We sell ready-to-fly craft to pilots who film and fly aerobatics through goggles. They ask for a larger quadcopter that carries an action camera and still flips and rolls sharply.

1. A freestyle quadcopter with 7-inch propellers, for the pilot's own six-cell pack (22.2 V, 25.2 V full).
2. Payload: pack and action camera, 1 kg together, held by 15 and 20 mm webbing straps.
3. Lift of at least four times the all-up weight. Full throttle comes in bursts of a few seconds; the rest is hover and cruise.
4. Under 650 g without the pack.
5. Within 450 x 450 mm with the propellers turning, and 200 mm high with the video antenna fitted.
6. It must take the parts pilots already own:
   - XT60 battery plug (60 A steady, 120 A for seconds)
   - circuit boards and video transmitter on a 30.5 mm square of M3 screws
   - micro camera 19 mm wide, with M2 threads in its sides
   - SMA antenna
   - motors with four M3 screws on a 19 mm circle
   - propellers for an M5 stud
7. Camera tilt from level to at least 35 degrees up, set in the field.
8. In a nose landing, hard structure should take the blow before the lens does.
9. A motor is changed without soldering. One broken arm must not scrap the frame. The USB socket is reached without tools.
10. Dry weather, dust and grass.
11. 3,000 a year, at a works cost of 300 euros or less without the pack.
12. We are a small metal and plastics shop. We can't get carbon-fibre laminate, and our moulders fill no hard plastic wall under 1 mm.

**Design reasoning**

**What four times the weight asks of a rotor**

With 579 g of craft and 1 kg of payload, the weight is 1.579 × 9.81 = 15.5 N. Four times that is 62 N, or 15.5 N a rotor. A rotor that leads a roll needs more, so I size each for 23 N at 22,000 rpm, where the propeller takes about 0.34 N m. If all four gave that at once, the payload would press on its plate with 4 × 23 × 1/1.579 = 58 N; I take 60 N.

The battery plug passes 120 A for seconds, so all four motors together get 30 A each.

**Layout choices**

| Choice | Taken | Rejected | Why it loses |
|---|---|---|---|
| Arms | four separate arms between two plates | one plate with arms | one broken arm scraps the frame |
| Arm angle, 295 mm motor diagonal | 50° to the long axis | 45° | the discs pass about 1 mm from the top plate, at its own level; at 50° it is about 7 mm |
| Flat pieces | phenolic laminate; glass-epoxy for the lower and main plate | aluminium sheet | at the same thicknesses 91 cm³ × 1.3 g = 118 g more than the 566 g of a craft all in phenolic, so about 680 g; thinner sheet stays bent after a knock |
| | | glass-epoxy throughout | stronger, but 91 cm³ × 0.5 g = 45 g heavier than phenolic, dearer and hard on cutters; only those two plates need it |
| Motor speed constant | 1,100 rpm/V | 900 rpm/V | 22,700 rpm unloaded on a full pack leaves almost no voltage for current at 22,000 |
| Speed control | one four-channel board in the middle | a board on each arm | four boards to make, lying where branches hit |

At 50° the motors stand 190 mm apart lengthwise and 226 mm across. Front and rear discs, 177.5 mm across, pass 12 mm apart.

**Arms that can be changed**

The arms are 6 mm thick, between a lower and a main plate of 2.5 mm. Three M3 screws hold each one: a board-stack screw, a standoff screw and one in the plates' ear, 43 mm from the centre. One outline serves all four corners, turned over for two of them.

The weakest section is at the ear screw, where 14.8 mm less a 3.2 mm hole is left. Full lift gives 23 × 104.5 / (11.6 × 6²/6) = 35 MPa. Phenolic bears around 100 MPa in bending, nearly three times that, but the sum leaves out the hole's notch and fatigue; both must be worked out before flight can be called safe. A knock of 150 N at the tip gives about 270 MPa and breaks the arm. The arm should be the piece that gives way. But the 55 N at its tip that breaks it also puts 55 × 148/21.5/2 = 190 N on the ear of each plate, 13 mm outside the ear's root, which is about 100 MPa there too. Phenolic plates would have no margin, so these two are glass-epoxy, which bears about 300 MPa, three times as much. That costs 26.3 cm³ × 0.5 g = 13 g. That the arm does break first is to be tested.

**A top plate that carries the pack**

The top plate is 2 mm thick on six standoffs and the two cage hoops. Its weakest section is at the cross-shaped cut-out, with 6 mm left on each side. With the whole 60 N spread over the middle span: 60 × 50.6/8 = 380 N mm, over 12 × 2²/6 = 8 mm³, gives 47 MPa.

The standoffs are 22 mm because the board stack needs it. Thin nut, two boards in their grommets and lock nut come to 1.5 + 14.7 + 4 = 20.2 mm, and the screws end 1 mm under the plate.

**Turning a 7-inch propeller**

The motor is an outrunner on a bought stator, 28 × 8 mm. At 1,100 rpm/V it gives 8.7 mN m per ampere.

| | Needed | Given |
|---|---|---|
| Roll, one rotor | 0.34 N m | 40 A × 8.7 = 0.35 N m, cold |
| Full throttle, all four | 15.5 N each | 30 A, 0.26 N m, about 18 N |
| Hover | 3.9 N each | 9,000 rpm, 0.05 to 0.06 N m |

The propeller clamps straight onto the bell. Two 685 bearings sit in the base tube. The bell's spokes leave it open to cooling air, which dry weather allows; the bearings are shielded.

The steel ring is 1.45 mm thick, to carry the flux of fourteen magnets. Teeth on the aluminium cap space these, so no jig is needed. An end screw with an O-ring holds the rotor down and preloads the bearings.

The 1 mm moulding limit shapes the blades: they are moulded nowhere under 1.05 mm, right to the trailing edge. A bevel 0.7 mm long, down to 0.5 mm, is then cut there in a jig. The thick section costs about 0.02 N m of drag. An edge left blunt would take about 0.02 N m more, and 0.36 N m is beyond the motor's 0.35.

**Camera and nose**

Two 2 mm side plates hold the 19 mm camera. It turns on its M2 side screws, and a set screw in a curved slot stops it at 0 and 40°. An aluminium hoop outside each plate joins the lower and top plates and takes knocks. Its front is one large curve, for a nose that slides, and rises 1.15 mm above the top plate's underside just ahead of that plate. A curve that stayed below the plate would clear the tilted lens's upper rim by less than 0.1 mm at best.

**Pieces and how they are made**

| Piece | Material | Process and what it asks |
|---|---|---|
| Lower and main plate | glass-epoxy laminate, FR4 | routed with carbide cutters, the dust drawn off; round inside corners |
| Top plate, arms, camera plates | phenolic laminate | routed; round inside corners |
| Cage hoops | aluminium 7075-T6 | milled flat, tapped |
| Standoffs, cage bar | aluminium 6061-T6 | turned, tapped at both ends |
| Side covers, tail mount | TPU | moulded; 1° draft, 3° or more at shut-offs |
| Propellers, two hands | PC | moulded, no wall under 1 mm; then the trailing edge's bevel is cut, in a jig for each hand |
| Motor base, bell cap | aluminium 7075-T6 | turned, then milled |
| Rotor ring | mild steel S235 | turned from tube |
| Motor shaft | stainless steel 420 | turned, hardened, ground |
| Speed and flight controllers | FR4 | assembled in panels |

At 3,000 a year small moulds pay for the soft parts and propellers. The flat pieces need no mould, so their outlines can change cheaply. One cover shape serves both sides.

Bought: stators, magnets, bearings, camera, transmitter, receiver, antennas, plugs, grommets and screws.

**Leads**

- Battery: two 12 AWG leads from the speed controller's front edge, tied to the front left standoff. A 1,000 µF, 35 V capacitor sits across the same supply, on pads of its own.
- Motors: three 18 AWG leads each, under the board, round the standoff to a plug pair at the arm's root, then along the arm.
- Signals: each outlet of the flight controller has its own number of poles, so no plug fits the wrong socket.
- Aerials: both thin coaxial leads lie under the transmitter. The video lead's loop takes up the antenna's sway.

**Assembly and service**

Motors, cage, boards and tail are built aside. The stack and root screws stand up through the lower plate as pins; arms and main plate drop over them. Standoffs, motors, cage, tail, transmitter and boards follow, then covers, top plate, antenna and propellers.

To change a motor: unplug it, cut the arm's tie and undo four screws. To change an arm, unclip the cover on that side and undo the arm's three screws as well, holding both stack nuts at that corner, and slide it out. The right cover unclips by hand to free the USB socket.

**Check against the brief**

1. 7-inch, six-cell: met; the propellers are 177.5 mm across, and a full pack's 25.2 V is under the capacitor's 35 V.
2. Payload 1 kg: not shown yet. The top plate's 47 MPa is under phenolic's 100, but leaves out the notch at the cut-out's 0.8 mm corners. That sum comes first; if it fails, the corners get a larger radius or the cut-out goes. The front slots are 17.8 mm long and take 15 mm webbing; the rear ones are 25 mm and take 20 mm.
3. Lift: 4 × 18 = 72 N, 4.6 times the weight, by estimate; to be tested. The speed controller is meant for full throttle only in bursts and in moving air; its cooling is to be tested.
4. Mass: met, 579 g against 650.
5. Size: met, 367 × 404 mm within 450 × 450, and 178 mm high against 200.
6. Pilots' parts: met, with an XT60, 30.5 mm squares for boards and transmitter, 19 mm between the camera plates, an SMA socket, 19 mm motor circles and M5 studs, but the tilt stops work only with cameras that have a second side thread 5.3 mm behind the first.
7. Tilt: met, 0 to 40° against 35°, set by loosening the two side screws.
8. Lens: met. The lens's rim swings at √(12.5² + 6.4²) = 14.0 mm from the camera's pivot, and the hoops' curve stays at least 15.0 mm from it wherever the rim can point, so the hoops stand about 1 mm further out at every tilt.
9. Service: met for the motor if spares come with their half of the plug. The cover beside the USB socket unclips by hand; reaching the socket, which isn't modelled, is to be tested. An arm comes off by itself, and by the sum the plates' ears bear about three times the load that breaks it; whether they survive such a knock is to be tested.
10. Dust and grass: to be tested; the bells are open.
11. Cost: not costed; it must be added up against the 300 euros before release. Phenolic sheet, one arm shape, one cover shape and bought stators serve it; two glass-epoxy plates, twelve blade edges to cut on each craft and the fused adapter add to it.
12. Shop limits: met for laminate and walls; the two controllers need a circuit-board assembler, still to be found. The propeller's trailing edge is 0.5 mm, which wouldn't fill, so it is moulded at 1.05 mm and cut to its bevel afterwards.

Weak spots that stay open:

- Phenolic arms are soft. At 7 GPa, full lift bends one by 23 × 104.5³ / (3 × 7,000 × 232) = 5.4 mm, so the flight tuning must be tested on it. The same outlines can be cut from carbon-epoxy if it becomes available.
- Lift pulls the shaft up against its O-ring, so the rotor may rise slightly under load; to be tested.
- The roll torque has only about 2% in hand, by estimate. Magnets lose about 0.1% of their flux per kelvin, so a motor 30 K warmer falls short. It needs a slightly lower speed constant, about 1,050 rpm/V, for more torque per ampere, or a propeller with less drag.
- There is no fuse and no propeller guard; pulling the battery plug isolates the craft. The radio's arm switch, or a lost link, stops the motors, and the flight controller refuses to start them if that switch is already on when the pack is plugged in. A fused XT60 adapter comes in the box, for a few euros: the first plug-in after a crash or repair goes through it, and it is taken out before flight. Whether the craft may be sold without guards and a built-in fuse is for you to say; I don't have your answer yet.

design.py (build123d, millimetres) builds the pieces and their assembly, and ends with product, the parts list, where each made piece names the folder of its shop programs. Its other words: bodies: what moves as one, the first standing still; joins: how the copies of a body hold; joints: a tree, each at 0 in the pose drawn; holds_by: the pair that keeps a setting, or hand, or load; stops: copies that meet at the end of a range; cables: drawn only; order: each copy with the way it comes from, and how far; show: about six seconds of the product at work; carries: the load of its use; yearly: how many are made in a year; spec: the ratings, loads, sizes and flows of such a product; drives: what moves each axis; tools: tool points with their payload; balances: it walks, flies, swims or balances. Part 1 of 2:

FILE: design.py
"""7-inch, six-cell FPV freestyle quadcopter. The nose points to -x and the left side to -y."""

import math

from build123d import *


UP = (Align.CENTER, Align.CENTER, Align.MIN)
DOWN = (Align.CENTER, Align.CENTER, Align.MAX)


def sin(degrees):
    return math.sin(math.radians(degrees))


def cos(degrees):
    return math.cos(math.radians(degrees))


def tan(degrees):
    return math.tan(math.radians(degrees))


# Fasteners
M2, M3, M5 = 2, 3, 5
M2_CLEAR, M3_CLEAR = 2.2, 3.2
M2_CORE, M3_CORE = 1.6, 2.5
BUTTON_D, BUTTON_H = 5.7, 1.65  # ISO 7380 M3
PRESS_NUT_HOLE, PRESS_NUT_KNURL, PRESS_NUT_SHANK, PRESS_NUT_D, PRESS_NUT_H = 4.2, 4.28, 2, 5.6, 1.5  # the knurl cuts its seat in the laminate
THIN_NUT_H = 1.5  # ISO 4035 M3
PROP_NUT_D, PROP_NUT_H = 11.8, 7.1  # DIN 6926 M5
WAVE_D, WAVE_T = 5, 0.5  # DIN 137 M2
TIE_W, TIE_T, TIE_HEAD = 2.5, 1, (5, 3.6, 4.7)

PLATE_LAMINATE, LAMINATE = "FR4", "phenolic laminate"  # the two plates that hold the arms are glass-epoxy, to outlast them
WHEELBASE, ARM_ANGLE = 295, 50
PLATE_T, ARM_T, TOP_T, CAMERA_PLATE_T = 2.5, 6, 2, 2
STANDOFF_D, STANDOFF_L, STANDOFF_THREAD = 5, 22, 8
STANDOFF_KNURL = 4
Z_LOWER = BUTTON_H  # the craft stands on its screw heads
Z_ARM = Z_LOWER + PLATE_T
Z_MAIN = Z_ARM + ARM_T
Z_DECK = Z_MAIN + PLATE_T
Z_TOP = Z_DECK + STANDOFF_L
MOTOR_R = WHEELBASE / 2
STACK_PITCH = 30.5  # the standard 30.5 x 30.5 board pattern
MID_POST, REAR_POST, CAGE_POST = (25.3, 16), (87.3, 12), (-74.3, 14)
EAR_SCREW_R, EAR_R, EAR_TAPER = 43, 7, 26
WAIST = 19  # half width of the frame between the arms
ARM_INNER, ARM_ROOT, ARM_NECK = 5.7, -9, -5.3  # the arm's edges, from its axis
ARM_SEAM = 0.1  # half the gap between two arm roots
CUT_R = 0.8  # least inside radius of the routed cut-outs
CHEVRON_TIPS, CHEVRON_W, CHEVRON_SWEEP, CHEVRON_REACH = (9.6, 22.2), 7.4, 6, 11.2
CROSS_W, CROSS_H, CROSS_BAR = 8.6, 8, 5.6
STRAP_SLOTS = [(-54, 9.3, 17.8, 4.4), (-54, -9.3, 17.8, 4.4), (-48.5, 0, 17.8, 4.4), (57, 10.4, 25, 4.8), (57, -10.4, 25, 4.8)]  # x, y, length, width
PILOT_X, PILOT_D = -37.5, 1.6
TAIL_NOTCH_X, TAIL_END = 79, 91.3
NOSE_END = -78

# Motor 2808, 1100 rpm/V; heights from the arm's top face
MOTOR_PCD, MOTOR_RELIEF = 19, 8  # the standard 19 mm four-screw motor seat
FOOT_R, FOOT_H, BASE_HUB_D = 3.3, 4, 15.2
TUBE_D, TUBE_TOP = 13.5, 15.5
BEARING_BORE, BEARING_D, BEARING_W = 5, 11, 5  # 685
BEARING_Z = (3, TUBE_TOP - BEARING_W)
BEARING_SEAT_D, BEARING_SHOULDER_D = BEARING_D + 0.03, 9.5  # the outer rings are bonded: a press would let go when the motor is hot
JOURNAL_D = BEARING_BORE - 0.01  # the rotor draws out once its end screw is off
STATOR_D, STATOR_H, STATOR_Z, SLOTS = 28, 8, 7, 12
STATOR_SEAT_D, YOKE_D, TOOTH_W = 14.8, 16.6, 2.8  # teeth and yoke carry the magnets' flux without saturating
COIL_END = 2.1
GLUE = 0.04  # play of bonded seats
AIR_GAP, POLES, MAGNET_W = 0.2, 14, 5
COMB_H, COMB_PLAY = 2, 0.1  # teeth on the cap's spigot stand between the magnets and space them
BELL_D, RING_Z, RING_H = 33.5, 6.5, 10
RING_BORE = 30.6  # leaves a wall that carries the magnets' flux at under 1.7 T
CAP_Z = RING_Z + RING_H
RIM_H, RIM_BORE, SPIGOT_H = 1, 29, 1.5
SPOKES, SPOKE_W, SPOKE_UNDER, SPOKE_TOP, SPOKE_BEVEL = 6, 4.6, 18.3, 21, 0.8
BALANCE_D, BALANCE_R = 2.5, 12.8  # each bonded bell is spun on a balancer and trimmed to 0.08 g mm by epoxy putty in these holes; the putty is left out
SEAT_D, SEAT_Z = 13, 21.5
WASHER_D, WASHER_T, ORING_CORD, ORING_GAP = 7, 0.5, 1, 0.8  # the O-ring is squeezed a fifth, and preloads the bearings
SHIM_BORE, SHIM_T = 5.05, 0.3  # keeps the O-ring off the bearing's shield; picked for each motor, from 0.1 to 0.7, to bring the gap within 0.05
SHAFT_END, SHAFT_TOP, COLLAR_D = BEARING_Z[0] - SHIM_T - ORING_GAP, 37.2, 6.8  # collar and shim bear on the inner rings only
CAP_BORE, CAP_PRESS, CAP_HUB_D, CAP_HUB_Z = 5.5, 0.035, 9, 16.2  # the press holds the shaft against the lock nut's drag, and the hub is long enough to hold the bell square after a knock
THREAD_Z, RELIEF_D, RELIEF_W = 26, 3.9, 1.6
HOLLOW_D, HOLLOW_DEPTH, END_THREAD, END_DRILL = 2, 4, 6.5, 9
LEAD_IN = 0.3

# Propeller 7 x 3.7; heights from the hub's underside
PROP_D, BLADES, HUB_D, HUB_H, HUB_BORE, HUB_DRAFT = 177.5, 3, 13.5, 6.5, 5.1, 0.7
BLADE_NOSE, BLADE_CAMBER = 0.5, 0.035  # length of the rounded leading edge
BLADE_WALL, BLADE_BEVEL, BLADE_EDGE = 1.05, 0.7, 0.5  # polycarbonate fills no wall under 1 here: the blade is moulded with a blunt trailing edge, and its short bevel is cut afterwards
BLADE = [  # radius, leading edge y and z, trailing edge y and z, thickness; the root flares into a solid hub, and bears the blade's 430 N with 17 MPa
    (4, 4.6, 4.8, -4.3, 2.6, 3.6),
    (10, 6.7, 5.6, -5.4, 2.1, 2.8),
    (20, 9.2, 6.7, -6.6, 1.3, 2.1),
    (30, 11.0, 7.2, -6.7, 0.9, 1.75),
    (40, 12.1, 7.2, -5.7, 1.2, 1.55),
    (50, 12.6, 6.8, -4.3, 1.6, 1.4),
    (60, 12.3, 6.3, -2.8, 2.2, 1.3),
    (70, 11.2, 5.5, -1.6, 2.6, 1.2),
    (79, 9.2, 4.5, -1.0, 2.6, 1.15),
    (85, 7.0, 3.8, -0.9, 2.6, 1.1),
    (PROP_D / 2 - 0.1, 4.2, 3.3, -0.6, 2.6, 1.05),
]

# The rotors: name, side in x and y, hand seen from above, azimuth of a blade and of a spoke
ROTORS = [("rear right", 1, 1, "CW", 50.5, 6), ("front right", -1, 1, "CCW", 10.5, 30), ("front left", -1, -1, "CW", 106, 39), ("rear left", 1, -1, "CCW", 73.5, 7)]

# Camera cage
CAMERA_W = 19  # the standard micro camera, M2 in its sides
CAMERA_PIVOT, CAMERA_TILT, CAMERA_TILT_MAX = (-79, 21.5), 25, 40
CAMERA_BACK = 7.5
GUIDE_R = 5.3  # the camera's second side hole, whose set screw runs in the plate's curved slot
HOOP_W, HOOP_BOSS, HOOP_END, HOOP_BEVEL = 5, 4.5, -70.3, 0.4
CAGE_SCREW = (-83.5, 6)
BAR_D, BAR_THREAD = 4.5, 6
SPARE_HOLES, SPARE_D = [(-77.3, 14.8), (-77.7, 17.8), (-80.4, 16.5)], 1.6

# Side covers and tail mount
SLEEVE_D, SLEEVE_BORE = 8, 4.8  # the sleeves stretch over the standoffs
CLIP_THROAT, CLIP_MOUTH = 3.8, 5.4  # the covers' sleeves are open toward the stack
COVER_Y, COVER_X, COVER_FOOT_X, COVER_KNEE, COVER_H, COVER_WALL = 27, 19.3, 16, 6.5, 17.7, 1.6
COVER_FLANK = 7  # depth of the room's straight flanks
DRAFT, SHUT_OFF = 1, 3  # faces that run out onto a mould's shut-off lean more
LEAN = 27  # of the video antenna, square to the tail mount's roof
SMA_SEAT, SMA_D, SMA_HOLE, SMA_FLATS = (7, 19.4), 6.35, 6.4, 8  # SMA bulkhead, 1/4-36; tail sizes from the foot of the rear standoffs
SMA_HEX_H, SMA_FERRULE = 4, 4.5  # its hexagon is pressed into a pocket under the roof, which keeps it from turning
SMA_WASHER_D, SMA_WASHER_T = 10.2, 0.5
TAIL_W, TAIL_ROOM_W, TAIL_ROOF, TAIL_FRONT = 22.4, 16, 3, -2.2
TAIL_RIM = [(4.6, 0), (12, -6), (29.2, -6), (30.7, -1)]
TAIL_BROW_X = 27.3
TRAY_X, TRAY_W, TRAY_DEPTH = (12.2, 25.6), 18, 5
TAIL_GROOVES, GROOVE_L, GROOVE_W, GROOVE_DEPTH = [(14, 8.6), (12.3, 3.6)], 12, 2.2, 0.8
SLEEVE_GROOVE_Z, SLEEVE_GROOVE_Y = 13, 3.3  # the like groove in each sleeve; its floor from the standoff's axis
TAIL_TIE_HOLE, TAIL_TIE_D = (18.7, -2.8), 2.6
DIPOLE_AT, DIPOLE_NECK, DIPOLE_HUB_D, DIPOLE_L = (25.8, -1.2), 3.4, 4.8, 141  # its arms are threaded out through closed holes, and its hub lies captive between the walls
ANTENNA_L = 160

# Board stack
BOARD_T, BOARD_HOLE, BOARD_R = 1.6, 4, 3.5
ESC_L, ESC_W, ESC_FRONT, ESC_REAR, ESC_TONGUE_W = 41, 44, -30, 23.2, 22.6
FC_L, FC_W = 39, 39
GROMMET_D, GROMMET_SHORT, GROMMET_LONG, GROMMET_SQUEEZE = 6, 2.25, 3.5, 0.3  # as fitted, long end down; the short end is pressed in so far
GROMMET_H = GROMMET_SHORT + BOARD_T + GROMMET_LONG
Z_GROMMET = Z_DECK + THIN_NUT_H
Z_ESC = Z_GROMMET + GROMMET_LONG
Z_FC = Z_ESC + GROMMET_H
Z_STACK_NUT = Z_GROMMET + 2 * GROMMET_H
PHASE_PADS, PHASE_HOLE = [(8.7, 19.8, 90), (2.9, 19.8, 90), (20.9, 8.9, 0)], 1.7  # x, y and the way to the board's edge, for the rear right motor
BATTERY_PADS, BATTERY_HOLE, CAPACITOR_PAD = [(-19.2, 3), (-24.9, -3.6)], 4, (-28.7, 2.5)  # plus stands further in, where the planes are wide
SOLDER_H = 0.7  # the leads stand off their pads on the solder
SH_H, SH_DEPTH, SH_PLUG = 2.9, 4.3, 1.5  # JST-SH, 1 mm pitch
# Sockets: poles, middle of the mouth (x, y), way it faces. Each outlet has a number of poles of its own, so that no plug fits another's
ESC_SOCKET = (8, (ESC_REAR - 0.5, 0), 0)
FC_SOCKETS = {
    "esc": (8, (FC_L / 2 - 0.5, 0), 0),
    "video": (5, (4.6, -FC_W / 2 + 0.5), -90),
    "receiver": (4, (-4.2, -FC_W / 2 + 0.5), -90),
    "camera": (3, (-FC_L / 2 + 0.5, -4), 180),
    "buzzer": (2, (-FC_L / 2 + 0.5, 4), 180),
}

# Bought units
VTX_X, VTX_L, VTX_W, VTX_H, VTX_FOOT_D, VTX_FOOT_H = 58.2, 48.4, 37, 13, 6, 3
VTX_HOLES_X, VTX_REAR = 57, VTX_X + VTX_L / 2
Z_VTX = Z_DECK + VTX_FOOT_H
VTX_PLUG = (-7.5, 24)  # y and z of its signal plug
MMCX_AT, MMCX_D, MMCX_DEPTH = (5, 25.2), 2.4, 3  # y and z of its MMCX jack
MMCX_BODY, MMCX_OUT, MMCX_FERRULE = 3.4, 3.1, 4.6  # the right-angle plug; its lead stands so far off the case
STRAP_ROOM = 3.5  # the harnesses keep so far under the top plate, for the pack's straps
RECEIVER_X, RECEIVER, RECEIVER_BOARD = 26.8, (11, 12, 3.4), 1.3
UFL_AT, UFL_D, UFL_H, UFL_FERRULE = (0, -4), 2, 1.25, 3  # its U.FL jack, beside the shrink sleeve
BUZZER_AT = (-43, 7.5)
CAPACITOR_AT, CAPACITOR_D, CAPACITOR_L = (-49, -7.5), 10, 20
XT60_AT, XT60_PINS, XT60_SHEATH_H = (-28.1, -26.5, 49), 7.2, 9.2
MR30_L, MR30_W, MR30_H, MR30_PITCH, MR30_SHEATH, MR30_SEAM = 27, 11.6, 5.8, 3.5, 7, -4
MR30_REAR, MR30_FRONT = (41.2, 41.5, 64, 8), (44, 40, ARM_ANGLE + EAR_TAPER, 0)  # x, y, heading, slope
ARM_TIE_R, SHRINK_R, SHRINK_L, TERMINAL_R = 81, 124, 10, MOTOR_R - 12
PHASE_D, BATTERY_D, SIGNAL_D = 2.2, 4, 0.8  # 18, 12 and 30 AWG silicone wire
PIGTAIL_D, DIPOLE_LEAD_D, COAX_BEND = 1.37, 1.13, 7  # micro-coaxial leads, bent to five diameters at the tightest


def on_arm(along, across=0):
    """The place of a point of the rear right arm."""
    return along * cos(ARM_ANGLE) - across * sin(ARM_ANGLE), along * sin(ARM_ANGLE) + across * cos(ARM_ANGLE)


def in_arm(x, y):
    """A place in the frame, along and across the rear right arm."""
    return x * cos(ARM_ANGLE) + y * sin(ARM_ANGLE), y * cos(ARM_ANGLE) - x * sin(ARM_ANGLE)


def pair(x, y):
    return [(x, y), (x, -y)]


def four(x, y):
    return [(sx * x, sy * y) for _, sx, sy, *_ in ROTORS]


def both_sides(half):
    return half + [(x, -y, r) for x, y, r in reversed(half) if y]


def outline(corners, plane=Plane.XY):
    """A flat face through corners (x, y, radius)."""
    with BuildSketch(plane) as sketch:
        with BuildLine():
            FilletPolyline([c[:2] for c in corners], radius=[c[2] if len(c) > 2 else 0 for c in corners], close=True)
        make_face()
    return sketch.sketch


def section(points):
    """Half of a turned piece, through (radius, height)."""
    return outline(points, Plane.XZ)


STACK_HOLES = four(STACK_PITCH / 2, STACK_PITCH / 2)
EAR_HOLES = four(*on_arm(EAR_SCREW_R))
MID_POSTS = four(*MID_POST)
STANDOFF_PLACES = MID_POSTS + pair(*REAR_POST)
VTX_HOLES = [(VTX_HOLES_X + x, y) for x, y in STACK_HOLES]
MOTOR_HOLES = four(MOTOR_PCD / 2 * cos(45), MOTOR_PCD / 2 * sin(45))
WAIST_X = (WAIST * cos(ARM_ANGLE) - ARM_INNER) / sin(ARM_ANGLE)
CAPACITOR_SLOTS = [(CAPACITOR_AT[0], CAPACITOR_AT[1] + side * (CAPACITOR_D + TIE_T) / 2) for side in (1, -1)]
EAR_TIP = (EAR_SCREW_R + EAR_R / tan(EAR_TAPER / 2), ARM_INNER)  # where an ear's two flanks would meet
EAR_ROOT = (on_arm(*EAR_TIP)[0] - (on_arm(*EAR_TIP)[1] - WAIST - 1) / tan(ARM_ANGLE + EAR_TAPER), WAIST + 1)
REAR_EAR = [(WAIST_X, WAIST, 4), (*on_arm(*EAR_TIP), EAR_R), (*EAR_ROOT, 4)]
FRONT_EAR = [(-x, y, r) for x, y, r in reversed(REAR_EAR)]
SMA_PLANE = Plane(Pos(SMA_SEAT[0], 0, SMA_SEAT[1]) * Rot(0, LEAN, 0))  # on the tail mount's roof


# ---------------------------------------------------------------- frame

def make_lower_plate():
    nose = [(NOSE_END, 6, 2), (NOSE_END, 17.6, 3.5), (-70, 17.6, 6), (-65, 20.3, 10), (-51, 18.3, 30)]
    rear = [(30.5, 9, 3)]
    with BuildPart() as plate:
        extrude(outline(both_sides([(-73, 0, 6)] + nose + FRONT_EAR + REAR_EAR + rear + [(24, 0, 8)])), PLATE_T)
        with BuildSketch():
            with Locations(STACK_HOLES + MID_POSTS + pair(*CAGE_POST)):
                Circle(M3_CLEAR / 2)
            with Locations(EAR_HOLES):
                Circle(PRESS_NUT_HOLE / 2)
            with Locations(CAPACITOR_SLOTS):
                SlotOverall(TIE_W + 3, TIE_T + 1)  # for the capacitor's tie
            Circle(6)  # lets air up to the speed controller
        extrude(amount=PLATE_T, mode=Mode.SUBTRACT)
    return plate.part


def make_main_plate():
    front = [(-27, 0, 10), (-30.5, 10, 4)]
    rear = [(44, 20, 30), (57, 17.6, 50), (75, 20, 8), (81, 16.3, 6), (TAIL_END, 16.3, 3.5), (TAIL_END, 6, 2), (87, 0, 6)]
    with BuildPart() as plate:
        extrude(outline(both_sides(front + FRONT_EAR + REAR_EAR + rear)), PLATE_T)
        with BuildSketch():
            with Locations(STANDOFF_PLACES + EAR_HOLES + STACK_HOLES + VTX_HOLES):
                Circle(M3_CLEAR / 2)
            with Locations(pair(78, 12.3)):
                SlotOverall(6, 3)
            Circle(6)
            with Locations((VTX_HOLES_X, 0)):
                SlotOverall(26, 12)  # lets air up to the transmitter
        extrude(amount=PLATE_T, mode=Mode.SUBTRACT)
    return plate.part


def make_top_plate():
    nose = [(-62.5, 0, 7), (-68, 10.3, 8), (NOSE_END, 10.3, 1.5), (NOSE_END, 17.6, 3.5), (-70, 17.6, 6), (-65, 19.2, 10), (-52, 17, 40), (-39, 19.4, 20)]
    waist = [(-12.6, 19.4, 3), (-9.6, 14, 3), (9.6, 14, 3), (12.6, 19.4, 3), (44, 19.4, 30), (57, 17.2, 40), (71, 19.8, 12)]
    notch = [(TAIL_NOTCH_X - 1.7, 19, 3), (TAIL_NOTCH_X - 1.7, 10, 1.6), (TAIL_NOTCH_X + 1.7, 10, 1.6), (TAIL_NOTCH_X + 1.7, 16, 1)]
    tail = [(TAIL_END, 16, 3.5), (TAIL_END, 7, 1.5), (81.7, 7, 6.5)]
    lean = (CROSS_W - CROSS_BAR / 2) / CROSS_H
    cross = both_sides([(CROSS_BAR / 2, 0, 0), (CROSS_W, CROSS_H, CUT_R), (CROSS_W - CROSS_BAR, CROSS_H, CUT_R), (0, CROSS_BAR / 2 / lean, 0),
                        (CROSS_BAR - CROSS_W, CROSS_H, CUT_R), (-CROSS_W, CROSS_H, CUT_R), (-CROSS_BAR / 2, 0, 0)])
    with BuildPart() as plate:
        extrude(outline(both_sides(nose + waist + notch + tail)), TOP_T)
        extrude(outline(cross), TOP_T, mode=Mode.SUBTRACT)
        for tip in CHEVRON_TIPS:
            chevron = both_sides([(tip, 0, CUT_R), (tip + CHEVRON_SWEEP, CHEVRON_REACH, CUT_R), (tip + CHEVRON_SWEEP + CHEVRON_W, CHEVRON_REACH, CUT_R), (tip + CHEVRON_W, 0, 0)])
            for side in (1, -1):
                extrude(outline([(side * x, y, r) for x, y, r in chevron]), TOP_T, dir=(0, 0, 1), mode=Mode.SUBTRACT)
        with BuildSketch():
            for x, y, length, width in STRAP_SLOTS:
                with Locations((x, y)):
                    SlotOverall(length, width)
            with Locations(STANDOFF_PLACES + pair(*CAGE_POST)):
                Circle(M3_CLEAR / 2)
            with Locations((PILOT_X, 0)):
                Circle(PILOT_D / 2)
        extrude(amount=TOP_T, mode=Mode.SUBTRACT)
    return plate.part


def make_arm():
    """Along x from the craft's centre, with the edge that faces its neighbour toward +y."""
    seat = [(MOTOR_R - 7.5, 13, 4.7), (MOTOR_R, 8.6, 6), (MOTOR_R + 8.5, 13.6, 4.7), (MOTOR_R + 13.3, 5, 10)]
    inner = [(*in_arm(ARM_SEAM, 8), 1), (*in_arm(ARM_SEAM, WAIST), 0.5), (*in_arm(WAIST_X, WAIST), 4), (MOTOR_R - 16, ARM_INNER, 12)]
    outer = [(MOTOR_R - 16, ARM_NECK, 12), (50, ARM_ROOT, 20), (*in_arm(30.5, 22), 6), (*in_arm(30.5, 11), 4), (*in_arm(16, 8), 4)]
    with BuildPart() as arm:
        extrude(outline(inner + seat + [(MOTOR_R + 26.5, 0, 2.6)] + [(x, -y, r) for x, y, r in reversed(seat)] + outer), ARM_T, dir=(0, 0, 1))
        with BuildSketch():
            with Locations(in_arm(*STACK_HOLES[0]), in_arm(*MID_POST), (EAR_SCREW_R, 0)):
                Circle(M3_CLEAR / 2)
            with Locations((MOTOR_R, 0)):
                Circle(MOTOR_RELIEF / 2)
                with Locations(MOTOR_HOLES):
                    Circle(M3_CLEAR / 2)
        extrude(amount=ARM_T, mode=Mode.SUBTRACT)
    return arm.part


def tapped_post(diameter, length, thread, core, depth):
    with BuildPart() as post:
        Cylinder(diameter / 2, length, align=UP)
        chamfer(post.edges().filter_by(GeomType.CIRCLE), 0.2)
        Cylinder(core / 2, length, align=UP, mode=Mode.SUBTRACT)
        with Locations((0, 0, 0), (0, 0, length - depth)):
            Cylinder(thread / 2, depth, align=UP, mode=Mode.SUBTRACT)
    return post.part


def make_standoff():
    return tapped_post(STANDOFF_D, STANDOFF_L, M3, M3_CORE, STANDOFF_THREAD)


def make_cage_bar():
    return tapped_post(BAR_D, CAMERA_W, M2, M2_CORE, BAR_THREAD)


def make_cage_hoop():
    """Lies flat: x as in the craft, y is the craft's height. Its curve stands about 1 mm outside the lens at every tilt."""
    foot, head = Z_ARM + HOOP_BOSS, Z_TOP - HOOP_BOSS
    outer = [(HOOP_END, Z_TOP, 0.5), (-79.4, Z_TOP, 1.6), (-80.6, 35.8, 1), (-87.4, 35.8, 10), (-94.2, 26.4, 13), (-94.2, 12.3, 3), (-88.7, 9.6, 5), (-85.7, 3, 3), (-80.6, 3, 1), (-79.4, Z_ARM, 1.6), (HOOP_END, Z_ARM, 0.5)]
    inner = [(HOOP_END, foot, 0.5), (-84.5, foot, 4), (-87.5, 11.8, 4), (-92.2, 14.2, 1.6), (-92.2, 23.4, 12), (-85.6, 32.4, 9), (-80, 32.4, 1.6), (-78, head, 1), (HOOP_END, head, 0.5)]
    with BuildPart() as hoop:
        extrude(outline(outer + inner), HOOP_W, dir=(0, 0, 1))
        chamfer([edge for face in hoop.faces().filter_by(Plane.XY) for edge in face.edges()], HOOP_BEVEL)
        with Locations(CAGE_SCREW):
            Cylinder(M2_CLEAR / 2, HOOP_W, align=UP, mode=Mode.SUBTRACT)
        with Locations([(CAGE_POST[0], y, HOOP_W / 2) for y in (foot - HOOP_BOSS / 2, head + HOOP_BOSS / 2)]):
            Cylinder(M3 / 2, HOOP_BOSS, rotation=(90, 0, 0), mode=Mode.SUBTRACT)
    return hoop.part


def make_camera_plate():
    """Lies flat like the hoop; its straight edges stand between the lower and the top plate."""
    corners = [(HOOP_END, Z_ARM, 0.5), (HOOP_END, 7.5, 3), (-65.3, 15.5, 2), (HOOP_END, 21, 3), (HOOP_END, Z_TOP, 0.5), (-77.5, Z_TOP, 0.5), (-77.5, 28.3, 3), (-84.8, 23.8, 3),
               (-82, 16.5, 6), (-86.6, 8, 4), (-85.7, 3, 2.5), (-80.6, 3, 1), (-79.4, Z_ARM, 1.6)]
    with BuildPart() as plate:
        extrude(outline(corners), CAMERA_PLATE_T, dir=(0, 0, 1))
        with BuildSketch():
            with Locations(CAGE_SCREW, CAMERA_PIVOT):
                Circle(M2_CLEAR / 2)
            with Locations(SPARE_HOLES):
                Circle(SPARE_D / 2)
            with BuildLine(mode=Mode.PRIVATE) as track:
                CenterArc(CAMERA_PIVOT, GUIDE_R, -1, 2 - CAMERA_TILT_MAX)  # its play makes up the last degree
            SlotArc(track.edge(), M2_CLEAR)
        extrude(amount=CAMERA_PLATE_T, mode=Mode.SUBTRACT)
    return plate.part


# ---------------------------------------------------------------- mouldings

def cover_bulge(inset):
    """The cover's outer body, or with an inset the room inside it."""
    x, y = MID_POST
    shoulder = (x + SLEEVE_D / 2 * cos(45), y + SLEEVE_D / 2 * sin(45))
    if inset:
        half = [(x - SLEEVE_D / 2, y - 1), (x - SLEEVE_D / 2, y), (x - SLEEVE_D / 2 - COVER_FLANK * tan(SHUT_OFF), y + COVER_FLANK), (COVER_X - 0.7, COVER_Y - inset)]
    else:
        half = [(x, y), shoulder, (COVER_X, COVER_Y)]
    with BuildPart() as bulge:
        extrude(outline(half + [(-a, b) for a, b in reversed(half)], Plane.XY.offset(-inset)), COVER_H + 2 * inset, dir=(0, 0, 1))
        for side in (1, -1):  # the lower corners are cut back
            knee, foot, root = Vector(side * COVER_X, COVER_Y, COVER_KNEE), Vector(side * COVER_FOOT_X, COVER_Y, 0), Vector(side * shoulder[0], shoulder[1], 0)
            split(bisect_by=Plane(foot, z_dir=(knee - foot).cross(root - foot) * side).offset(-inset), keep=Keep.BOTTOM)
    return bulge.part


def clip_room():
    """A clip's bore, and its throat with the lead-in toward -y."""
    neck = -SLEEVE_BORE / 2
    half = [(CLIP_THROAT / 2, 0), (CLIP_THROAT / 2, neck), (CLIP_MOUTH / 2, -SLEEVE_D / 2)]
    with BuildPart() as room:
        Cylinder(SLEEVE_BORE / 2, COVER_H, align=UP)
        extrude(outline(half + [(-x, y) for x, y in reversed(half)]), COVER_H, dir=(0, 0, 1))
    return room.part


def make_side_cover():
    """The right-hand cover as it stands on the main plate; moulded along y. It unclips by hand to free the USB socket."""
    clip = clip_room()
    y, fall = MID_POST[1], (COVER_Y + 1 - MID_POST[1]) * tan(DRAFT)
    with BuildPart() as cover:
        add(cover_bulge(0))
        add(cover_bulge(COVER_WALL), mode=Mode.SUBTRACT)
        with Locations((MID_POST[0], y), (-MID_POST[0], y)):
            Cylinder(SLEEVE_D / 2, COVER_H, align=UP)
            add(clip, mode=Mode.SUBTRACT)
        edges = [(0, 0), (y, 0), (COVER_Y + 1, fall), (COVER_Y + 1, COVER_H - fall), (y, COVER_H), (0, COVER_H)]
        extrude(outline(edges, Plane.YZ), 2 * MID_POST[0], both=True, mode=Mode.INTERSECT)
    return cover.part


def roof(x, below=0):
    """A point of the tail mount's sloping roof, or so far under it."""
    return x, SMA_SEAT[1] - (x - SMA_SEAT[0]) * tan(LEAN) - below


def tail_body(profile, width, draft):
    """A side profile, as wide as given at the deck and drafted upward."""
    low, high = -12, STANDOFF_L + 4
    with BuildPart() as body:
        extrude(outline(profile, Plane.XZ), width, both=True)
        flank = [(width / 2 - z * tan(draft), z) for z in (low, high)]
        extrude(outline(flank + [(-y, z) for y, z in reversed(flank)], Plane.YZ), 50, both=True, mode=Mode.INTERSECT)
    return body.part


def tail_room():
    """The hollow under roof and tray, open downward and forward."""
    ceiling = (TAIL_ROOF + SMA_HEX_H) / cos(LEAN)
    return tail_body([(-14, -10), (28.4, -10), (28.3, -1), roof(27.2, ceiling), roof(-14, ceiling)], TAIL_ROOM_W, DRAFT)


def sma_pocket():
    """The seat of the bulkhead's hexagon, square to the roof. Its sides and front key the hexagon; its rear falls away plumb, to leave the mould."""
    with BuildPart() as pocket:
        for depth in (0, SMA_HEX_H + 0.5):
            corner = (SMA_FLATS / 2 - (SMA_HEX_H - depth) * tan(DRAFT)) / cos(30)
            hexagon = [(corner * cos(a) + depth * tan(LEAN + 2 * DRAFT) * (cos(a) > 0), corner * sin(a)) for a in range(0, 360, 60)]
            add(outline(hexagon, SMA_PLANE.offset(-TAIL_ROOF - depth)))
        loft()
    return pocket.part


def sma_hole():
    with BuildPart() as hole:
        with BuildSketch(SMA_PLANE.offset(-TAIL_ROOF)):
            Circle(SMA_HOLE / 2)
        extrude(amount=TAIL_ROOF + 1)
    return hole.part


def tail_side_cuts(side):
    """Grooves, tie hole and the dipole's hole in one side wall."""
    face = Plane.XZ.offset(-side * (TAIL_W / 2 + 1))
    with BuildPart() as cuts:
        with BuildSketch(face):
            with Locations(TAIL_GROOVES):
                Ellipse(GROOVE_L / 2, GROOVE_W / 2, rotation=-LEAN)
        extrude(amount=1 + GROOVE_DEPTH, dir=(0, -side, 0))
        with BuildSketch(face):
            with Locations(TAIL_TIE_HOLE):
                Circle(TAIL_TIE_D / 2)
            with Locations(DIPOLE_AT):
                Circle(DIPOLE_NECK / 2 - 0.05)  # it stretches over the neck
        extrude(amount=(TAIL_W - TAIL_ROOM_W) / 2 + 1.3, dir=(0, -side, 0))
        with BuildSketch(Plane.XZ.offset(-side * (REAR_POST[1] + SLEEVE_GROOVE_Y))), Locations((0, SLEEVE_GROOVE_Z)):
            Ellipse(GROOVE_L / 2, GROOVE_W / 2, rotation=90)
        extrude(amount=2, dir=(0, side, 0))
    return cuts.part


def make_tail_mount():
    """Origin on the main plate, between the rear standoffs; moulded along z."""
    crest, pocket, hole = SMA_SEAT[0] - (STANDOFF_L - SMA_SEAT[1]) / tan(LEAN), sma_pocket(), sma_hole()
    tray = [roof(TRAY_X[0] - 0.2, -2), roof(TRAY_X[0], TRAY_DEPTH), roof(TRAY_X[1] - 0.2, TRAY_DEPTH), roof(TRAY_X[1], -2)]
    with BuildPart() as mount:
        add(tail_body([(TAIL_FRONT, 0), *TAIL_RIM, (*roof(TAIL_BROW_X), 1.5), (crest, STANDOFF_L), (TAIL_FRONT + STANDOFF_L * tan(SHUT_OFF), STANDOFF_L)], TAIL_W, DRAFT))
        with Locations(pair(0, REAR_POST[1])):
            Cone(SLEEVE_D / 2 - 0.05, SLEEVE_D / 2 - 0.3, STANDOFF_L, align=UP)
            Cylinder(SLEEVE_BORE / 2, STANDOFF_L, align=UP, mode=Mode.SUBTRACT)
        add(tail_room(), mode=Mode.SUBTRACT)
        add(tail_body(tray, TRAY_W - 0.6, -DRAFT), mode=Mode.SUBTRACT)  # for a satellite receiver
        add([pocket, hole], mode=Mode.SUBTRACT)
        for side in (1, -1):
            add(tail_side_cuts(side), mode=Mode.SUBTRACT)
    return mount.part


def camber_point(row, share, lift=0):
    """The point of a blade section at that share of the chord, so far above its mean line."""
    radius, lead_y, lead_z, trail_y, trail_z, _ = row
    bow = 4 * BLADE_CAMBER * (lead_y - trail_y) * share * (1 - share)
    return radius, lead_y + (trail_y - lead_y) * share, lead_z + (trail_z - lead_z) * share + bow + lift


def blade_section(row):
    chord, crown = row[1] - row[3], row[5] - BLADE_WALL
    shares = [BLADE_NOSE / chord, 0.3, 0.65, 1 - BLADE_BEVEL / chord]
    halves = [(BLADE_WALL + crown * part) / 2 for part in (0.15, 1, 0.8, 0)]
    back, face = ([Vector(camber_point(row, s, side * h)) for s, h in zip(shares + [1], halves + [BLADE_EDGE / 2])] for side in (1, -1))
    tail = [back[-2], back[-1], face[-1], face[-2]]
    return Face(Wire([Edge.make_spline(back[:-1], parameters=[0, 0.28, 0.66, 1]), *(Edge.make_line(a, b) for a, b in zip(tail, tail[1:])),
                      Edge.make_spline(face[:-1], parameters=[0, 0.28, 0.66, 1]), Edge.make_spline([face[0], camber_point(row, 0), back[0]], parameters=[0, 0.5, 1])]))


def make_propeller_ccw():
    with BuildPart() as blade:
        loft([blade_section(row) for row in BLADE])
    with BuildPart() as propeller:
        Cone(HUB_D / 2, HUB_D / 2 - HUB_H * tan(HUB_DRAFT), HUB_H, align=UP)
        with PolarLocations(0, BLADES):
            add(blade.part)
        Cylinder(HUB_BORE / 2, HUB_H, align=UP, mode=Mode.SUBTRACT)
    return propeller.part


def make_propeller_cw():
    with BuildPart() as propeller:
        mirror(make_propeller_ccw(), about=Plane.XZ)
    return propeller.part


# ---------------------------------------------------------------- motor

BASE_OUTSIDE = [(MOTOR_PCD / 2 + FOOT_R, 0), (MOTOR_PCD / 2 + FOOT_R, FOOT_H), (STATOR_SEAT_D / 2, FOOT_H), (STATOR_SEAT_D / 2, STATOR_Z),
                ((TUBE_D - GLUE) / 2, STATOR_Z), ((TUBE_D - GLUE) / 2, TUBE_TOP - LEAD_IN), ((TUBE_D - GLUE) / 2 - LEAD_IN, TUBE_TOP)]
BASE_UPPER_BORE = [(BEARING_SEAT_D / 2 + LEAD_IN, TUBE_TOP), (BEARING_SEAT_D / 2, TUBE_TOP - LEAD_IN), (BEARING_SEAT_D / 2, BEARING_Z[1]), (BEARING_SHOULDER_D / 2, BEARING_Z[1])]
BASE_LOWER_BORE = [(BEARING_SEAT_D / 2 + LEAD_IN, 0), (BEARING_SEAT_D / 2, LEAD_IN), (BEARING_SEAT_D / 2, BEARING_Z[0] + BEARING_W), (BEARING_SHOULDER_D / 2, BEARING_Z[0] + BEARING_W)]


def base_plan():
    """The cross of four feet."""
    with BuildSketch() as plan:
        Circle(BASE_HUB_D / 2)
        for angle in (45, 135):
            SlotOverall(MOTOR_PCD + 2 * FOOT_R - 0.4, 2 * FOOT_R - 0.4, rotation=angle)
        fillet(plan.vertices().filter_by(lambda v: math.hypot(v.X, v.Y) < BASE_HUB_D / 2 + 0.1), 2.1)
    return plan.sketch


def make_motor_base():
    with BuildPart() as base:
        revolve(section(BASE_OUTSIDE + BASE_UPPER_BORE + BASE_LOWER_BORE[::-1]), Axis.Z)
        extrude(base_plan(), TUBE_TOP, mode=Mode.INTERSECT)
        with Locations(MOTOR_HOLES):
            Cylinder(M3 / 2, FOOT_H, align=UP, mode=Mode.SUBTRACT)
    return base.part


CAP_FOOT = CAP_Z - SPIGOT_H - COMB_H
CAP_OUTSIDE = [((RING_BORE - GLUE) / 2 - 0.2, CAP_FOOT), ((RING_BORE - GLUE) / 2, CAP_FOOT + 0.2), ((RING_BORE - GLUE) / 2, CAP_Z), (BELL_D / 2, CAP_Z)]
CAP_TOP = [(BELL_D / 2, SPOKE_TOP - SPOKE_BEVEL), (BELL_D / 2 - SPOKE_BEVEL, SPOKE_TOP), (SEAT_D / 2 + SEAT_Z - SPOKE_TOP, SPOKE_TOP), (SEAT_D / 2, SEAT_Z)]
CAP_INSIDE = [(CAP_BORE / 2, SEAT_Z), (CAP_BORE / 2, CAP_HUB_Z + LEAD_IN), (CAP_BORE / 2 + LEAD_IN, CAP_HUB_Z), (CAP_HUB_D / 2, CAP_HUB_Z), (CAP_HUB_D / 2, SPOKE_UNDER),
              (RIM_BORE / 2, SPOKE_UNDER), (RIM_BORE / 2, CAP_FOOT)]


def cap_window():
    """The opening between two spokes, about +x; it runs out through the rim's top."""
    half, reach, hub = 180 / SPOKES, BELL_D / 2 + 4, SEAT_D / 2 + 0.8
    width = lambda x: x * tan(half) - SPOKE_W / 2 / cos(half)
    return outline(both_sides([(hub, width(hub), 1.3), (reach, width(reach), 1.3)]))


def make_bell_cap():
    with BuildPart() as window:
        extrude(cap_window(), SEAT_Z, dir=(0, 0, 1))
    with BuildPart() as cap:
        revolve(section(CAP_OUTSIDE + CAP_TOP + CAP_INSIDE), Axis.Z)
        with Locations((0, 0, CAP_Z + RIM_H)), PolarLocations(0, SPOKES, 180 / SPOKES):
            add(window.part, mode=Mode.SUBTRACT)
        with Locations((0, 0, SPOKE_UNDER)), PolarLocations(BALANCE_R, SPOKES):
            Cylinder(BALANCE_D / 2, SEAT_Z, align=UP, mode=Mode.SUBTRACT)
        with Locations((0, 0, CAP_FOOT)), PolarLocations(RIM_BORE / 2, POLES):
            Box(3, MAGNET_W + COMB_PLAY, COMB_H, align=UP, mode=Mode.SUBTRACT)  # a magnet's notch
    return cap.part


def make_rotor_ring():
    with BuildPart() as ring:
        Cylinder(BELL_D / 2, RING_H, align=UP)
        Cylinder(RING_BORE / 2, RING_H, align=UP, mode=Mode.SUBTRACT)
        chamfer(ring.edges().group_by(Axis.Z)[0], 0.2)
    return ring.part


SHAFT_JOURNAL = [(JOURNAL_D / 2 - LEAD_IN, SHAFT_END), (JOURNAL_D / 2, SHAFT_END + LEAD_IN), (JOURNAL_D / 2, TUBE_TOP), (COLLAR_D / 2, TUBE_TOP)]
SHAFT_STUD = [(COLLAR_D / 2, CAP_HUB_Z), ((CAP_BORE + CAP_PRESS) / 2, CAP_HUB_Z), ((CAP_BORE + CAP_PRESS) / 2, SEAT_Z - 0.6), (M5 / 2, SEAT_Z - 0.1), (M5 / 2, THREAD_Z - RELIEF_W),
              (RELIEF_D / 2, THREAD_Z - RELIEF_W), (RELIEF_D / 2, THREAD_Z), (M5 / 2, THREAD_Z), (M5 / 2, SHAFT_TOP - 0.5), (M5 / 2 - 0.5, SHAFT_TOP)]


def make_motor_shaft():
    point = tan(31)  # of a 118 degree drill
    hollow = [(HOLLOW_D / 2, SHAFT_TOP), (HOLLOW_D / 2, SHAFT_TOP - HOLLOW_DEPTH), (0, SHAFT_TOP - HOLLOW_DEPTH - HOLLOW_D / 2 * point)]
    tapped = [(0, SHAFT_END + END_DRILL + M3_CORE / 2 * point), (M3_CORE / 2, SHAFT_END + END_DRILL), (M3_CORE / 2, SHAFT_END + END_THREAD), (M3 / 2, SHAFT_END + END_THREAD), (M3 / 2, SHAFT_END)]
    with BuildPart() as shaft:
        revolve(section(SHAFT_JOURNAL + SHAFT_STUD + hollow + tapped), Axis.Z)
    return shaft.part


def make_stator_core():
    shoe = STATOR_D / 2 - 0.9
    with BuildPart() as core:
        with BuildSketch(Plane.XY.offset(STATOR_Z)):
            Circle(STATOR_D / 2)
            Circle(shoe, mode=Mode.SUBTRACT)
            with PolarLocations(shoe, SLOTS, 180 / SLOTS):
                Rectangle(3, 1.5, mode=Mode.SUBTRACT)  # slot openings
            with PolarLocations((YOKE_D / 2 + shoe) / 2, SLOTS):
                Rectangle(shoe - YOKE_D / 2 + 0.6, TOOTH_W)
            Circle(YOKE_D / 2)
            Circle(TUBE_D / 2, mode=Mode.SUBTRACT)
        extrude(amount=STATOR_H)
    return core.part


def make_stator_winding():
    """Twelve coils, their cross-overs below, and the three phase terminals toward -x."""
    middle = STATOR_Z + STATOR_H / 2
    with BuildPart() as coil:
        for radius, width in ((YOKE_D / 2 + 0.1, 4.1), (12.6, 6)):
            with BuildSketch(Plane.YZ.offset(radius)), Locations((0, middle)):
                RectangleRounded(width, STATOR_H + 2 * COIL_END, width * 0.4)
        loft()
        with Locations((STATOR_D / 3, 0, middle)):
            Box(STATOR_D / 2, TOOTH_W, STATOR_H, mode=Mode.SUBTRACT)
    with BuildPart() as winding:
        with PolarLocations(0, SLOTS):
            add(coil.part)
        with BuildSketch(Plane.XY.offset(FOOT_H + 0.6)):
            Circle(10.6)
            Circle(9.4, mode=Mode.SUBTRACT)
        extrude(amount=1.2)
        with Locations([(TERMINAL_R - MOTOR_R + 1.2, k * PHASE_D, 0.4) for k in (-1, 0, 1)]):
            Box(2.4, 1.4, FOOT_H + 0.6, align=UP)
    return winding.part


def make_magnet():
    with BuildPart() as magnet:
        with BuildSketch():
            Circle((RING_BORE - GLUE) / 2)
            Circle(STATOR_D / 2 + AIR_GAP, mode=Mode.SUBTRACT)
            Rectangle(RING_BORE, MAGNET_W, align=(Align.MIN, Align.CENTER), mode=Mode.INTERSECT)
        extrude(amount=STATOR_H)
    return magnet.part


def tube(outside, bore, length):
    with BuildPart() as part:
        Cylinder(outside / 2, length, align=UP)
        Cylinder(bore / 2, length, align=UP, mode=Mode.SUBTRACT)
    return part.part


def make_bearing_outer():
    return tube(BEARING_D, 7.3, BEARING_W)


def make_bearing_inner():
    return tube(6.9, BEARING_BORE, BEARING_W)


def make_oring():
    with BuildPart() as ring:
        Torus((BEARING_BORE + ORING_CORD) / 2, ORING_CORD / 2)
    return ring.part


# ---------------------------------------------------------------- boards

def make_speed_controller():
    end, tongue = ESC_L / 2, ESC_TONGUE_W / 2
    half = [(ESC_FRONT, tongue, 3), (-end, tongue, 1), (-end, ESC_W / 2, BOARD_R), (end, ESC_W / 2, BOARD_R), (end, tongue, 1), (ESC_REAR, tongue, 1)]
    with BuildPart() as board:
        extrude(outline(both_sides(half)), BOARD_T, dir=(0, 0, 1))
        with Locations(STACK_HOLES):
            Cylinder(BOARD_HOLE / 2, BOARD_T, align=UP, mode=Mode.SUBTRACT)
        with Locations(BATTERY_PADS):
            Cylinder(BATTERY_HOLE / 2, BOARD_T, align=UP, mode=Mode.SUBTRACT)
        with Locations([place for x, y, _ in PHASE_PADS for place in four(x, y)]):
            Cylinder(PHASE_HOLE / 2, BOARD_T, align=UP, mode=Mode.SUBTRACT)
    return board.part


def make_flight_controller():
    with BuildPart() as board:
        with BuildSketch():
            RectangleRounded(FC_L, FC_W, BOARD_R)
            with Locations(STACK_HOLES):
                Circle(BOARD_HOLE / 2, mode=Mode.SUBTRACT)
        extrude(amount=BOARD_T)
    return board.part


def make_grommet():
    with BuildPart() as grommet:
        with Locations((0, 0, -GROMMET_SQUEEZE)):
            add(tube(GROMMET_D, M3, GROMMET_H + GROMMET_SQUEEZE))
        chamfer(grommet.edges().filter_by(GeomType.CIRCLE).group_by(SortBy.RADIUS)[-1], 0.4)
        with Locations((0, 0, GROMMET_SHORT)):
            add(tube(GROMMET_D + 1, BOARD_HOLE, BOARD_T), mode=Mode.SUBTRACT)
    return grommet.part


def make_socket(poles):
    """JST-SH socket with its mouth at the origin, facing +x."""
    with BuildPart() as socket:
        Box(SH_DEPTH, poles + 2, SH_H, align=(Align.MAX, Align.CENTER, Align.CENTER))
        Box(3, poles + 0.6, 1.8, align=(Align.MAX, Align.CENTER, Align.CENTER), mode=Mode.SUBTRACT)
        with Locations((0, poles / 2 + 0.3, 0.5)):
            Box(3, 0.6, 0.8, align=(Align.MAX, Align.CENTER, Align.CENTER), mode=Mode.SUBTRACT)  # key
    return socket.part


def make_plug(poles):
    with BuildPart() as plug:
        Box(SH_PLUG, poles + 2, 2.6, align=(Align.MIN, Align.CENTER, Align.CENTER))
        Box(3, poles + 0.6, 1.84, align=(Align.MAX, Align.CENTER, Align.CENTER))  # tight in its socket
        with Locations((0, poles / 2 + 0.3, 0.5)):
            Box(3, 0.6, 0.8, align=(Align.MAX, Align.CENTER, Align.CENTER))
    return plug.part


# ---------------------------------------------------------------- bought units

def make_camera():
    """Looks along -x from its pivot."""
    with BuildPart() as camera:
        with BuildSketch(Plane.YZ.offset(-3.5)):
            RectangleRounded(CAMERA_W, CAMERA_W, 2.5)
        extrude(amount=CAMERA_BACK + 3.5)
        lens = [(-3.5, 0), (-3.5, 6), (-7, 5.5), (-9, 7), (-12, 7), (-12.5, 6.4), (-12.5, 4.5), (-11.9, 4), (-12.4, 0)]
        revolve(outline(lens), Axis.X)
        with Locations((CAMERA_BACK, 0, 5)):
            Box(4, 6, 3)  # plug
        with Locations(pair(0, CAMERA_W / 2) + pair(GUIDE_R, CAMERA_W / 2)):
            Cylinder(M2 / 2, 8, rotation=(90, 0, 0), mode=Mode.SUBTRACT)
    return camera.part


def make_transmitter():
    with BuildPart() as vtx:
        with BuildSketch():
            RectangleRounded(VTX_L, VTX_W, 2.5)
        extrude(amount=VTX_H)
        chamfer(vtx.edges().group_by(Axis.Z)[-1], 0.6)
        with Locations((0, 0, VTX_H)), GridLocations(0, 3, 1, 10):
            Box(VTX_L, 1.6, 2.5, align=DOWN, mode=Mode.SUBTRACT)  # cooling fins
        with BuildSketch(Plane.XZ.offset(VTX_W / 2)):
            with Locations((-18, 4), (-2, 4)):
                SlotOverall(6.6, 2.6)  # channel key and set-up port
        extrude(amount=-1.2, mode=Mode.SUBTRACT)
        with Locations((VTX_L / 2, MMCX_AT[0], MMCX_AT[1] - Z_VTX)):
            Cylinder(MMCX_D / 2, 2 * MMCX_DEPTH, rotation=(0, 90, 0), mode=Mode.SUBTRACT)
        with Locations((-VTX_L / 2, VTX_PLUG[0], VTX_PLUG[1] - Z_VTX)):
            Box(2, 7, 2.6)  # signal plug
        with Locations([(x - VTX_X, y, -VTX_FOOT_H) for x, y in VTX_HOLES]):
            Cylinder(VTX_FOOT_D / 2, VTX_FOOT_H, align=UP)
            Cylinder(M3 / 2, VTX_FOOT_H + 4, align=UP, mode=Mode.SUBTRACT)
    return vtx.part


def make_receiver():
    length, width, height = RECEIVER
    with BuildPart() as receiver:
        with Locations((0, 2)):
            Box(length, width - 4, height, align=UP)
        fillet(receiver.edges().filter_by(Axis.Y).group_by(Axis.Z)[-1], 1.2)  # its shrink sleeve
        Box(length, width, RECEIVER_BOARD, align=UP)  # board on foam tape
        with Locations((*UFL_AT, RECEIVER_BOARD)):
            Cylinder(UFL_D / 2, UFL_H, align=UP)
    return receiver.part


def make_ufl_plug():
    """Origin on the top of its jack; the lead leaves along +x."""
    with BuildPart() as plug:
        Cylinder(1.4, 1.8)
        Cylinder(0.8, UFL_FERRULE, rotation=(0, 90, 0), align=UP)
        Cylinder(UFL_D / 2 - 0.01, UFL_H, align=DOWN, mode=Mode.SUBTRACT)
    return plug.part


def make_mmcx_plug():
    """Origin at the mouth of its jack, which lies toward -x; the lead leaves downward."""
    with BuildPart() as plug:
        revolve(outline([(-MMCX_DEPTH, 0), (-MMCX_DEPTH, MMCX_D / 2 - LEAD_IN), (LEAD_IN - MMCX_DEPTH, MMCX_D / 2 + 0.01), (0, MMCX_D / 2 + 0.01), (0, 1.6), (MMCX_OUT, 1.6), (MMCX_OUT, 0)]), Axis.X)
        with Locations((MMCX_OUT, 0, 0)):
            Box(MMCX_BODY, MMCX_BODY, MMCX_BODY)
            Cylinder(1.1, MMCX_FERRULE, align=DOWN)
    return plug.part


def make_buzzer():
    with BuildPart() as buzzer:
        Box(20, 12, 2.6, align=UP)  # board on foam tape
        with Locations((-1, 0, 2.6)):
            Cylinder(4.5, 5.5, align=UP)
        with Locations((-1, 0, 8.1)):
            Cylinder(1, 1, align=DOWN, mode=Mode.SUBTRACT)
        with Locations((7.5, 0, 2.6)):
            Box(5, 7, 4, align=UP)  # plug
    return buzzer.part

def make_capacitor():
    with BuildPart() as capacitor:
        Cylinder(CAPACITOR_D / 2, CAPACITOR_L, rotation=(0, 90, 0))
        fillet(capacitor.edges().filter_by(GeomType.CIRCLE), 0.8)
        with Locations((CAPACITOR_L / 2 - 2.5, 0, 0)):
            Torus(CAPACITOR_D / 2 + 0.3, 0.7, rotation=(0, 90, 0), mode=Mode.SUBTRACT)
    return capacitor.part


def xt60_plan(grow):
    return outline(both_sides([(-7.75 - grow, 4 + grow, 0.6), (5.2 + grow / 2, 4 + grow, 0.6), (7.75 + grow, 1.5 + grow / 2, 0.6)]))


def xt60_tongue():
    """It reaches down from the plug's collar into the sheath."""
    return extrude(outline([(-2.6, 0), (-1, -0.9), (1, -0.9), (2.6, 0)], Plane.XZ), 4.3, both=True, mode=Mode.PRIVATE)


def make_xt60():
    tongue = xt60_tongue()
    with BuildPart() as plug:
        extrude(xt60_plan(0), 13.5, dir=(0, 0, 1))
        with BuildSketch():
            RectangleRounded(16.1, 8.6, 1.6)
        extrude(amount=1.4)  # collar
        add(tongue)
        with Locations((0, 0, 6)):
            add(extrude(xt60_plan(-0.8), 8, dir=(0, 0, 1), mode=Mode.PRIVATE), mode=Mode.SUBTRACT)
        with Locations((XT60_PINS / 2, 0, 6), (-XT60_PINS / 2, 0, 6)):
            Cylinder(1.75, 6.5, align=UP)
            with Locations((0, 0, 2)):
                Box(0.5, 4, 5, align=UP, mode=Mode.SUBTRACT)  # the pins are slit
    return plug.part


def make_xt60_sheath():
    tongue = xt60_tongue()
    with BuildPart() as sheath:
        for z, length, width in ((0, 13.6, 6.8), (4, 15.2, 7.8), (XT60_SHEATH_H, 15.5, 8)):
            with BuildSketch(Plane.XY.offset(z)):
                RectangleRounded(length, width, 1.6)
        loft(ruled=True)
        with Locations((0, 0, XT60_SHEATH_H)):
            add(tongue, mode=Mode.SUBTRACT)
        with Locations([(0, y, z) for y in (4, -4) for z in (3.2, 4.8, 6.4)]):
            Box(8, 1, 0.7, mode=Mode.SUBTRACT)  # grip
    return sheath.part


def make_mr30(female):
    """One half of the motor plug pair, from the seam along +x; the origin is the pair's middle."""
    seam = -MR30_SEAM if female else MR30_SEAM
    with BuildPart() as plug:
        with BuildSketch(Plane.YZ.offset(seam)):
            RectangleRounded(MR30_W, MR30_H, 1.5)
        extrude(amount=MR30_L / 2 - MR30_SHEATH - seam)
        with Locations((seam, 0)), GridLocations(0, MR30_PITCH, 1, 3):
            Cylinder(1, 4, rotation=(0, 90, 0), mode=Mode.SUBTRACT if female else Mode.ADD)
    return plug.part


def make_mr30_sheath():
    with BuildPart() as sheath:
        for x, shrink in ((MR30_L / 2 - MR30_SHEATH, 0), (MR30_L / 2, 0.8)):
            with BuildSketch(Plane.YZ.offset(x)):
                RectangleRounded(MR30_W - shrink, MR30_H - shrink, 1.5)
        loft()
    return sheath.part


def make_sma_bulkhead():
    """Its hexagon bears under the roof, whose top face is z = 0."""
    with BuildPart() as jack:
        with Locations((0, 0, -TAIL_ROOF)):
            Cylinder(SMA_D / 2, TAIL_ROOF + 7.5, align=UP)
            Cylinder(1.5, SMA_HEX_H + SMA_FERRULE, align=DOWN)
        with BuildSketch(Plane.XY.offset(-TAIL_ROOF)):
            RegularPolygon(SMA_FLATS / 2, 6, major_radius=False)
        extrude(amount=-SMA_HEX_H)
    return jack.part


def hexagon_nut(flats, height, bore):
    with BuildPart() as nut:
        with BuildSketch():
            RegularPolygon(flats / 2, 6, major_radius=False, rotation=30)
        extrude(amount=height)
        corner = flats / 2 / cos(30)
        ease = (corner - flats / 2 + 0.1) * tan(30)
        revolve(section([(bore / 2, 0), (flats / 2, 0), (corner + 0.1, ease), (corner + 0.1, height - ease), (flats / 2, height), (bore / 2, height)]), Axis.Z, mode=Mode.INTERSECT)
    return nut.part


def make_sma_plug():
    with BuildPart() as plug:
        add(hexagon_nut(SMA_FLATS, 6.5, SMA_D))
        with Locations((0, 0, 6.5)):
            add(tube(7.4, SMA_D, 0.5))
        with Locations((0, 0, 4.5)):
            Cylinder(SMA_D / 2, 5, align=UP)
    return plug.part


def make_antenna_stem():
    with BuildPart() as stem:
        revolve(section([(0, 12.5), (3.1, 12.5), (3.1, 21), (2.4, 24), (2.4, 28), (1.8, 28.5), (1.8, ANTENNA_L - 18), (0, ANTENNA_L - 18)]), Axis.Z)
    return stem.part


def make_antenna_cap():
    foot = ANTENNA_L - 18
    with BuildPart() as cap:
        revolve(section([(0, foot), (3, foot), (7.2, foot + 3.5, 2), (7.2, ANTENNA_L + 1, 2.5), (0, ANTENNA_L + 1)]), Axis.Z)
    return cap.part


def make_dipole():
    """Along y."""
    end = DIPOLE_L / 2
    half = [(DIPOLE_HUB_D / 2, TAIL_ROOM_W / 2 - 0.2), (DIPOLE_NECK / 2, TAIL_ROOM_W / 2 - 0.2), (DIPOLE_NECK / 2, 14), (0.9, 18), (0.9, end - 18), (1.5, end - 17), (1.5, end, 1), (0, end)]
    with BuildPart() as dipole:
        revolve(outline([(x, -y, *r) for x, y, *r in reversed(half)] + half), Axis.Y)
    return dipole.part


def cable_tie(loop, head):
    """A tie drawn round the face loop, with its head at (x, y, angle)."""
    with BuildPart() as tie:
        with BuildSketch():
            add(loop)
            offset(amount=TIE_T)
        extrude(amount=TIE_W / 2, both=True)
        with BuildSketch(), Locations(Location(head[:2], head[2])):
            RectangleRounded(*TIE_HEAD[:2], 0.6, align=(Align.CENTER, Align.MIN))
        extrude(amount=TIE_HEAD[2] / 2, both=True)
        extrude(loop, TIE_HEAD[2], both=True, mode=Mode.SUBTRACT)
    return tie.part


def make_arm_tie():
    """In the arm's cross-section: x across it, y up from its top face."""
    outer = ARM_ROOT + (ARM_NECK - ARM_ROOT) * (ARM_TIE_R - TIE_W / 2 - 50) / (MOTOR_R - 16 - 50)
    loop = [(outer, -ARM_T), (ARM_INNER, -ARM_T), (ARM_INNER, 0), (3.6, PHASE_D + 0.6), (-4.2, PHASE_D + 0.6), (outer, 0)]
    return cable_tie(outline(loop), (outer, -ARM_T / 2, 90))


def make_capacitor_tie():
    r = CAPACITOR_D / 2
    return cable_tie(outline([(-r, -r - PLATE_T), (r, -r - PLATE_T), (r, r, r - 0.01), (-r, r, r - 0.01)]), (-r, 0, 90))


def make_lead_tie():
    """Round the front left standoff, at the origin, and both battery leads."""
    x, y = XT60_AT[0] + MID_POST[0], XT60_AT[1] + MID_POST[1]
    with BuildSketch() as loop:
        add(outline([(0, 0), (x - XT60_PINS / 2, y), (x + XT60_PINS / 2, y)]))
        offset(amount=STANDOFF_D / 2)
    return cable_tie(loop.sketch, (x - XT60_PINS / 2 - 0.5, y + 3.6, 59))


def make_lead_shrink():
    with BuildPart() as sleeve:
        with BuildSketch(Plane.YZ), Locations((0, PHASE_D / 2 + 0.5)):
            SlotOverall(3 * PHASE_D + 1.2, PHASE_D + 1)
            SlotOverall(3 * PHASE_D + 0.3, PHASE_D + 0.1, mode=Mode.SUBTRACT)
        extrude(amount=SHRINK_L)
    return sleeve.part


# ---------------------------------------------------------------- fasteners

def make_button_screw(length):
    with BuildPart() as screw:
        with BuildSketch(Plane.XZ):
            with BuildLine():
                Polyline((1.2, BUTTON_H), (0, BUTTON_H), (0, -length), (M3 / 2 - 0.35, -length), (M3 / 2, 0.35 - length), (M3 / 2, 0), (BUTTON_D / 2, 0), (BUTTON_D / 2, 0.3))
                RadiusArc((BUTTON_D / 2, 0.3), (1.2, BUTTON_H), -3)
            make_face()
        revolve(axis=Axis.Z)
        with BuildSketch(Plane.XY.offset(BUTTON_H)):
            RegularPolygon(1, 6, major_radius=False)
        extrude(amount=-1.1, mode=Mode.SUBTRACT)
    return screw.part


def make_pan_screw(length):
    with BuildPart() as screw:
        revolve(section([(0, -length), (M2 / 2 - 0.25, -length), (M2 / 2, 0.25 - length), (M2 / 2, 0), (2, 0), (2, 1.6, 0.9), (0, 1.6)]), Axis.Z)
        with Locations((0, 0, 1.6)), PolarLocations(0, 2, angular_range=180):
            Box(2, 0.5, 1, align=DOWN, mode=Mode.SUBTRACT)
    return screw.part


def make_set_screw():
    with BuildPart() as screw:
        Cylinder(M2 / 2, 5, align=DOWN)
        with BuildSketch():
            RegularPolygon(0.45, 6, major_radius=False)
        extrude(amount=-1.2, mode=Mode.SUBTRACT)
    return screw.part
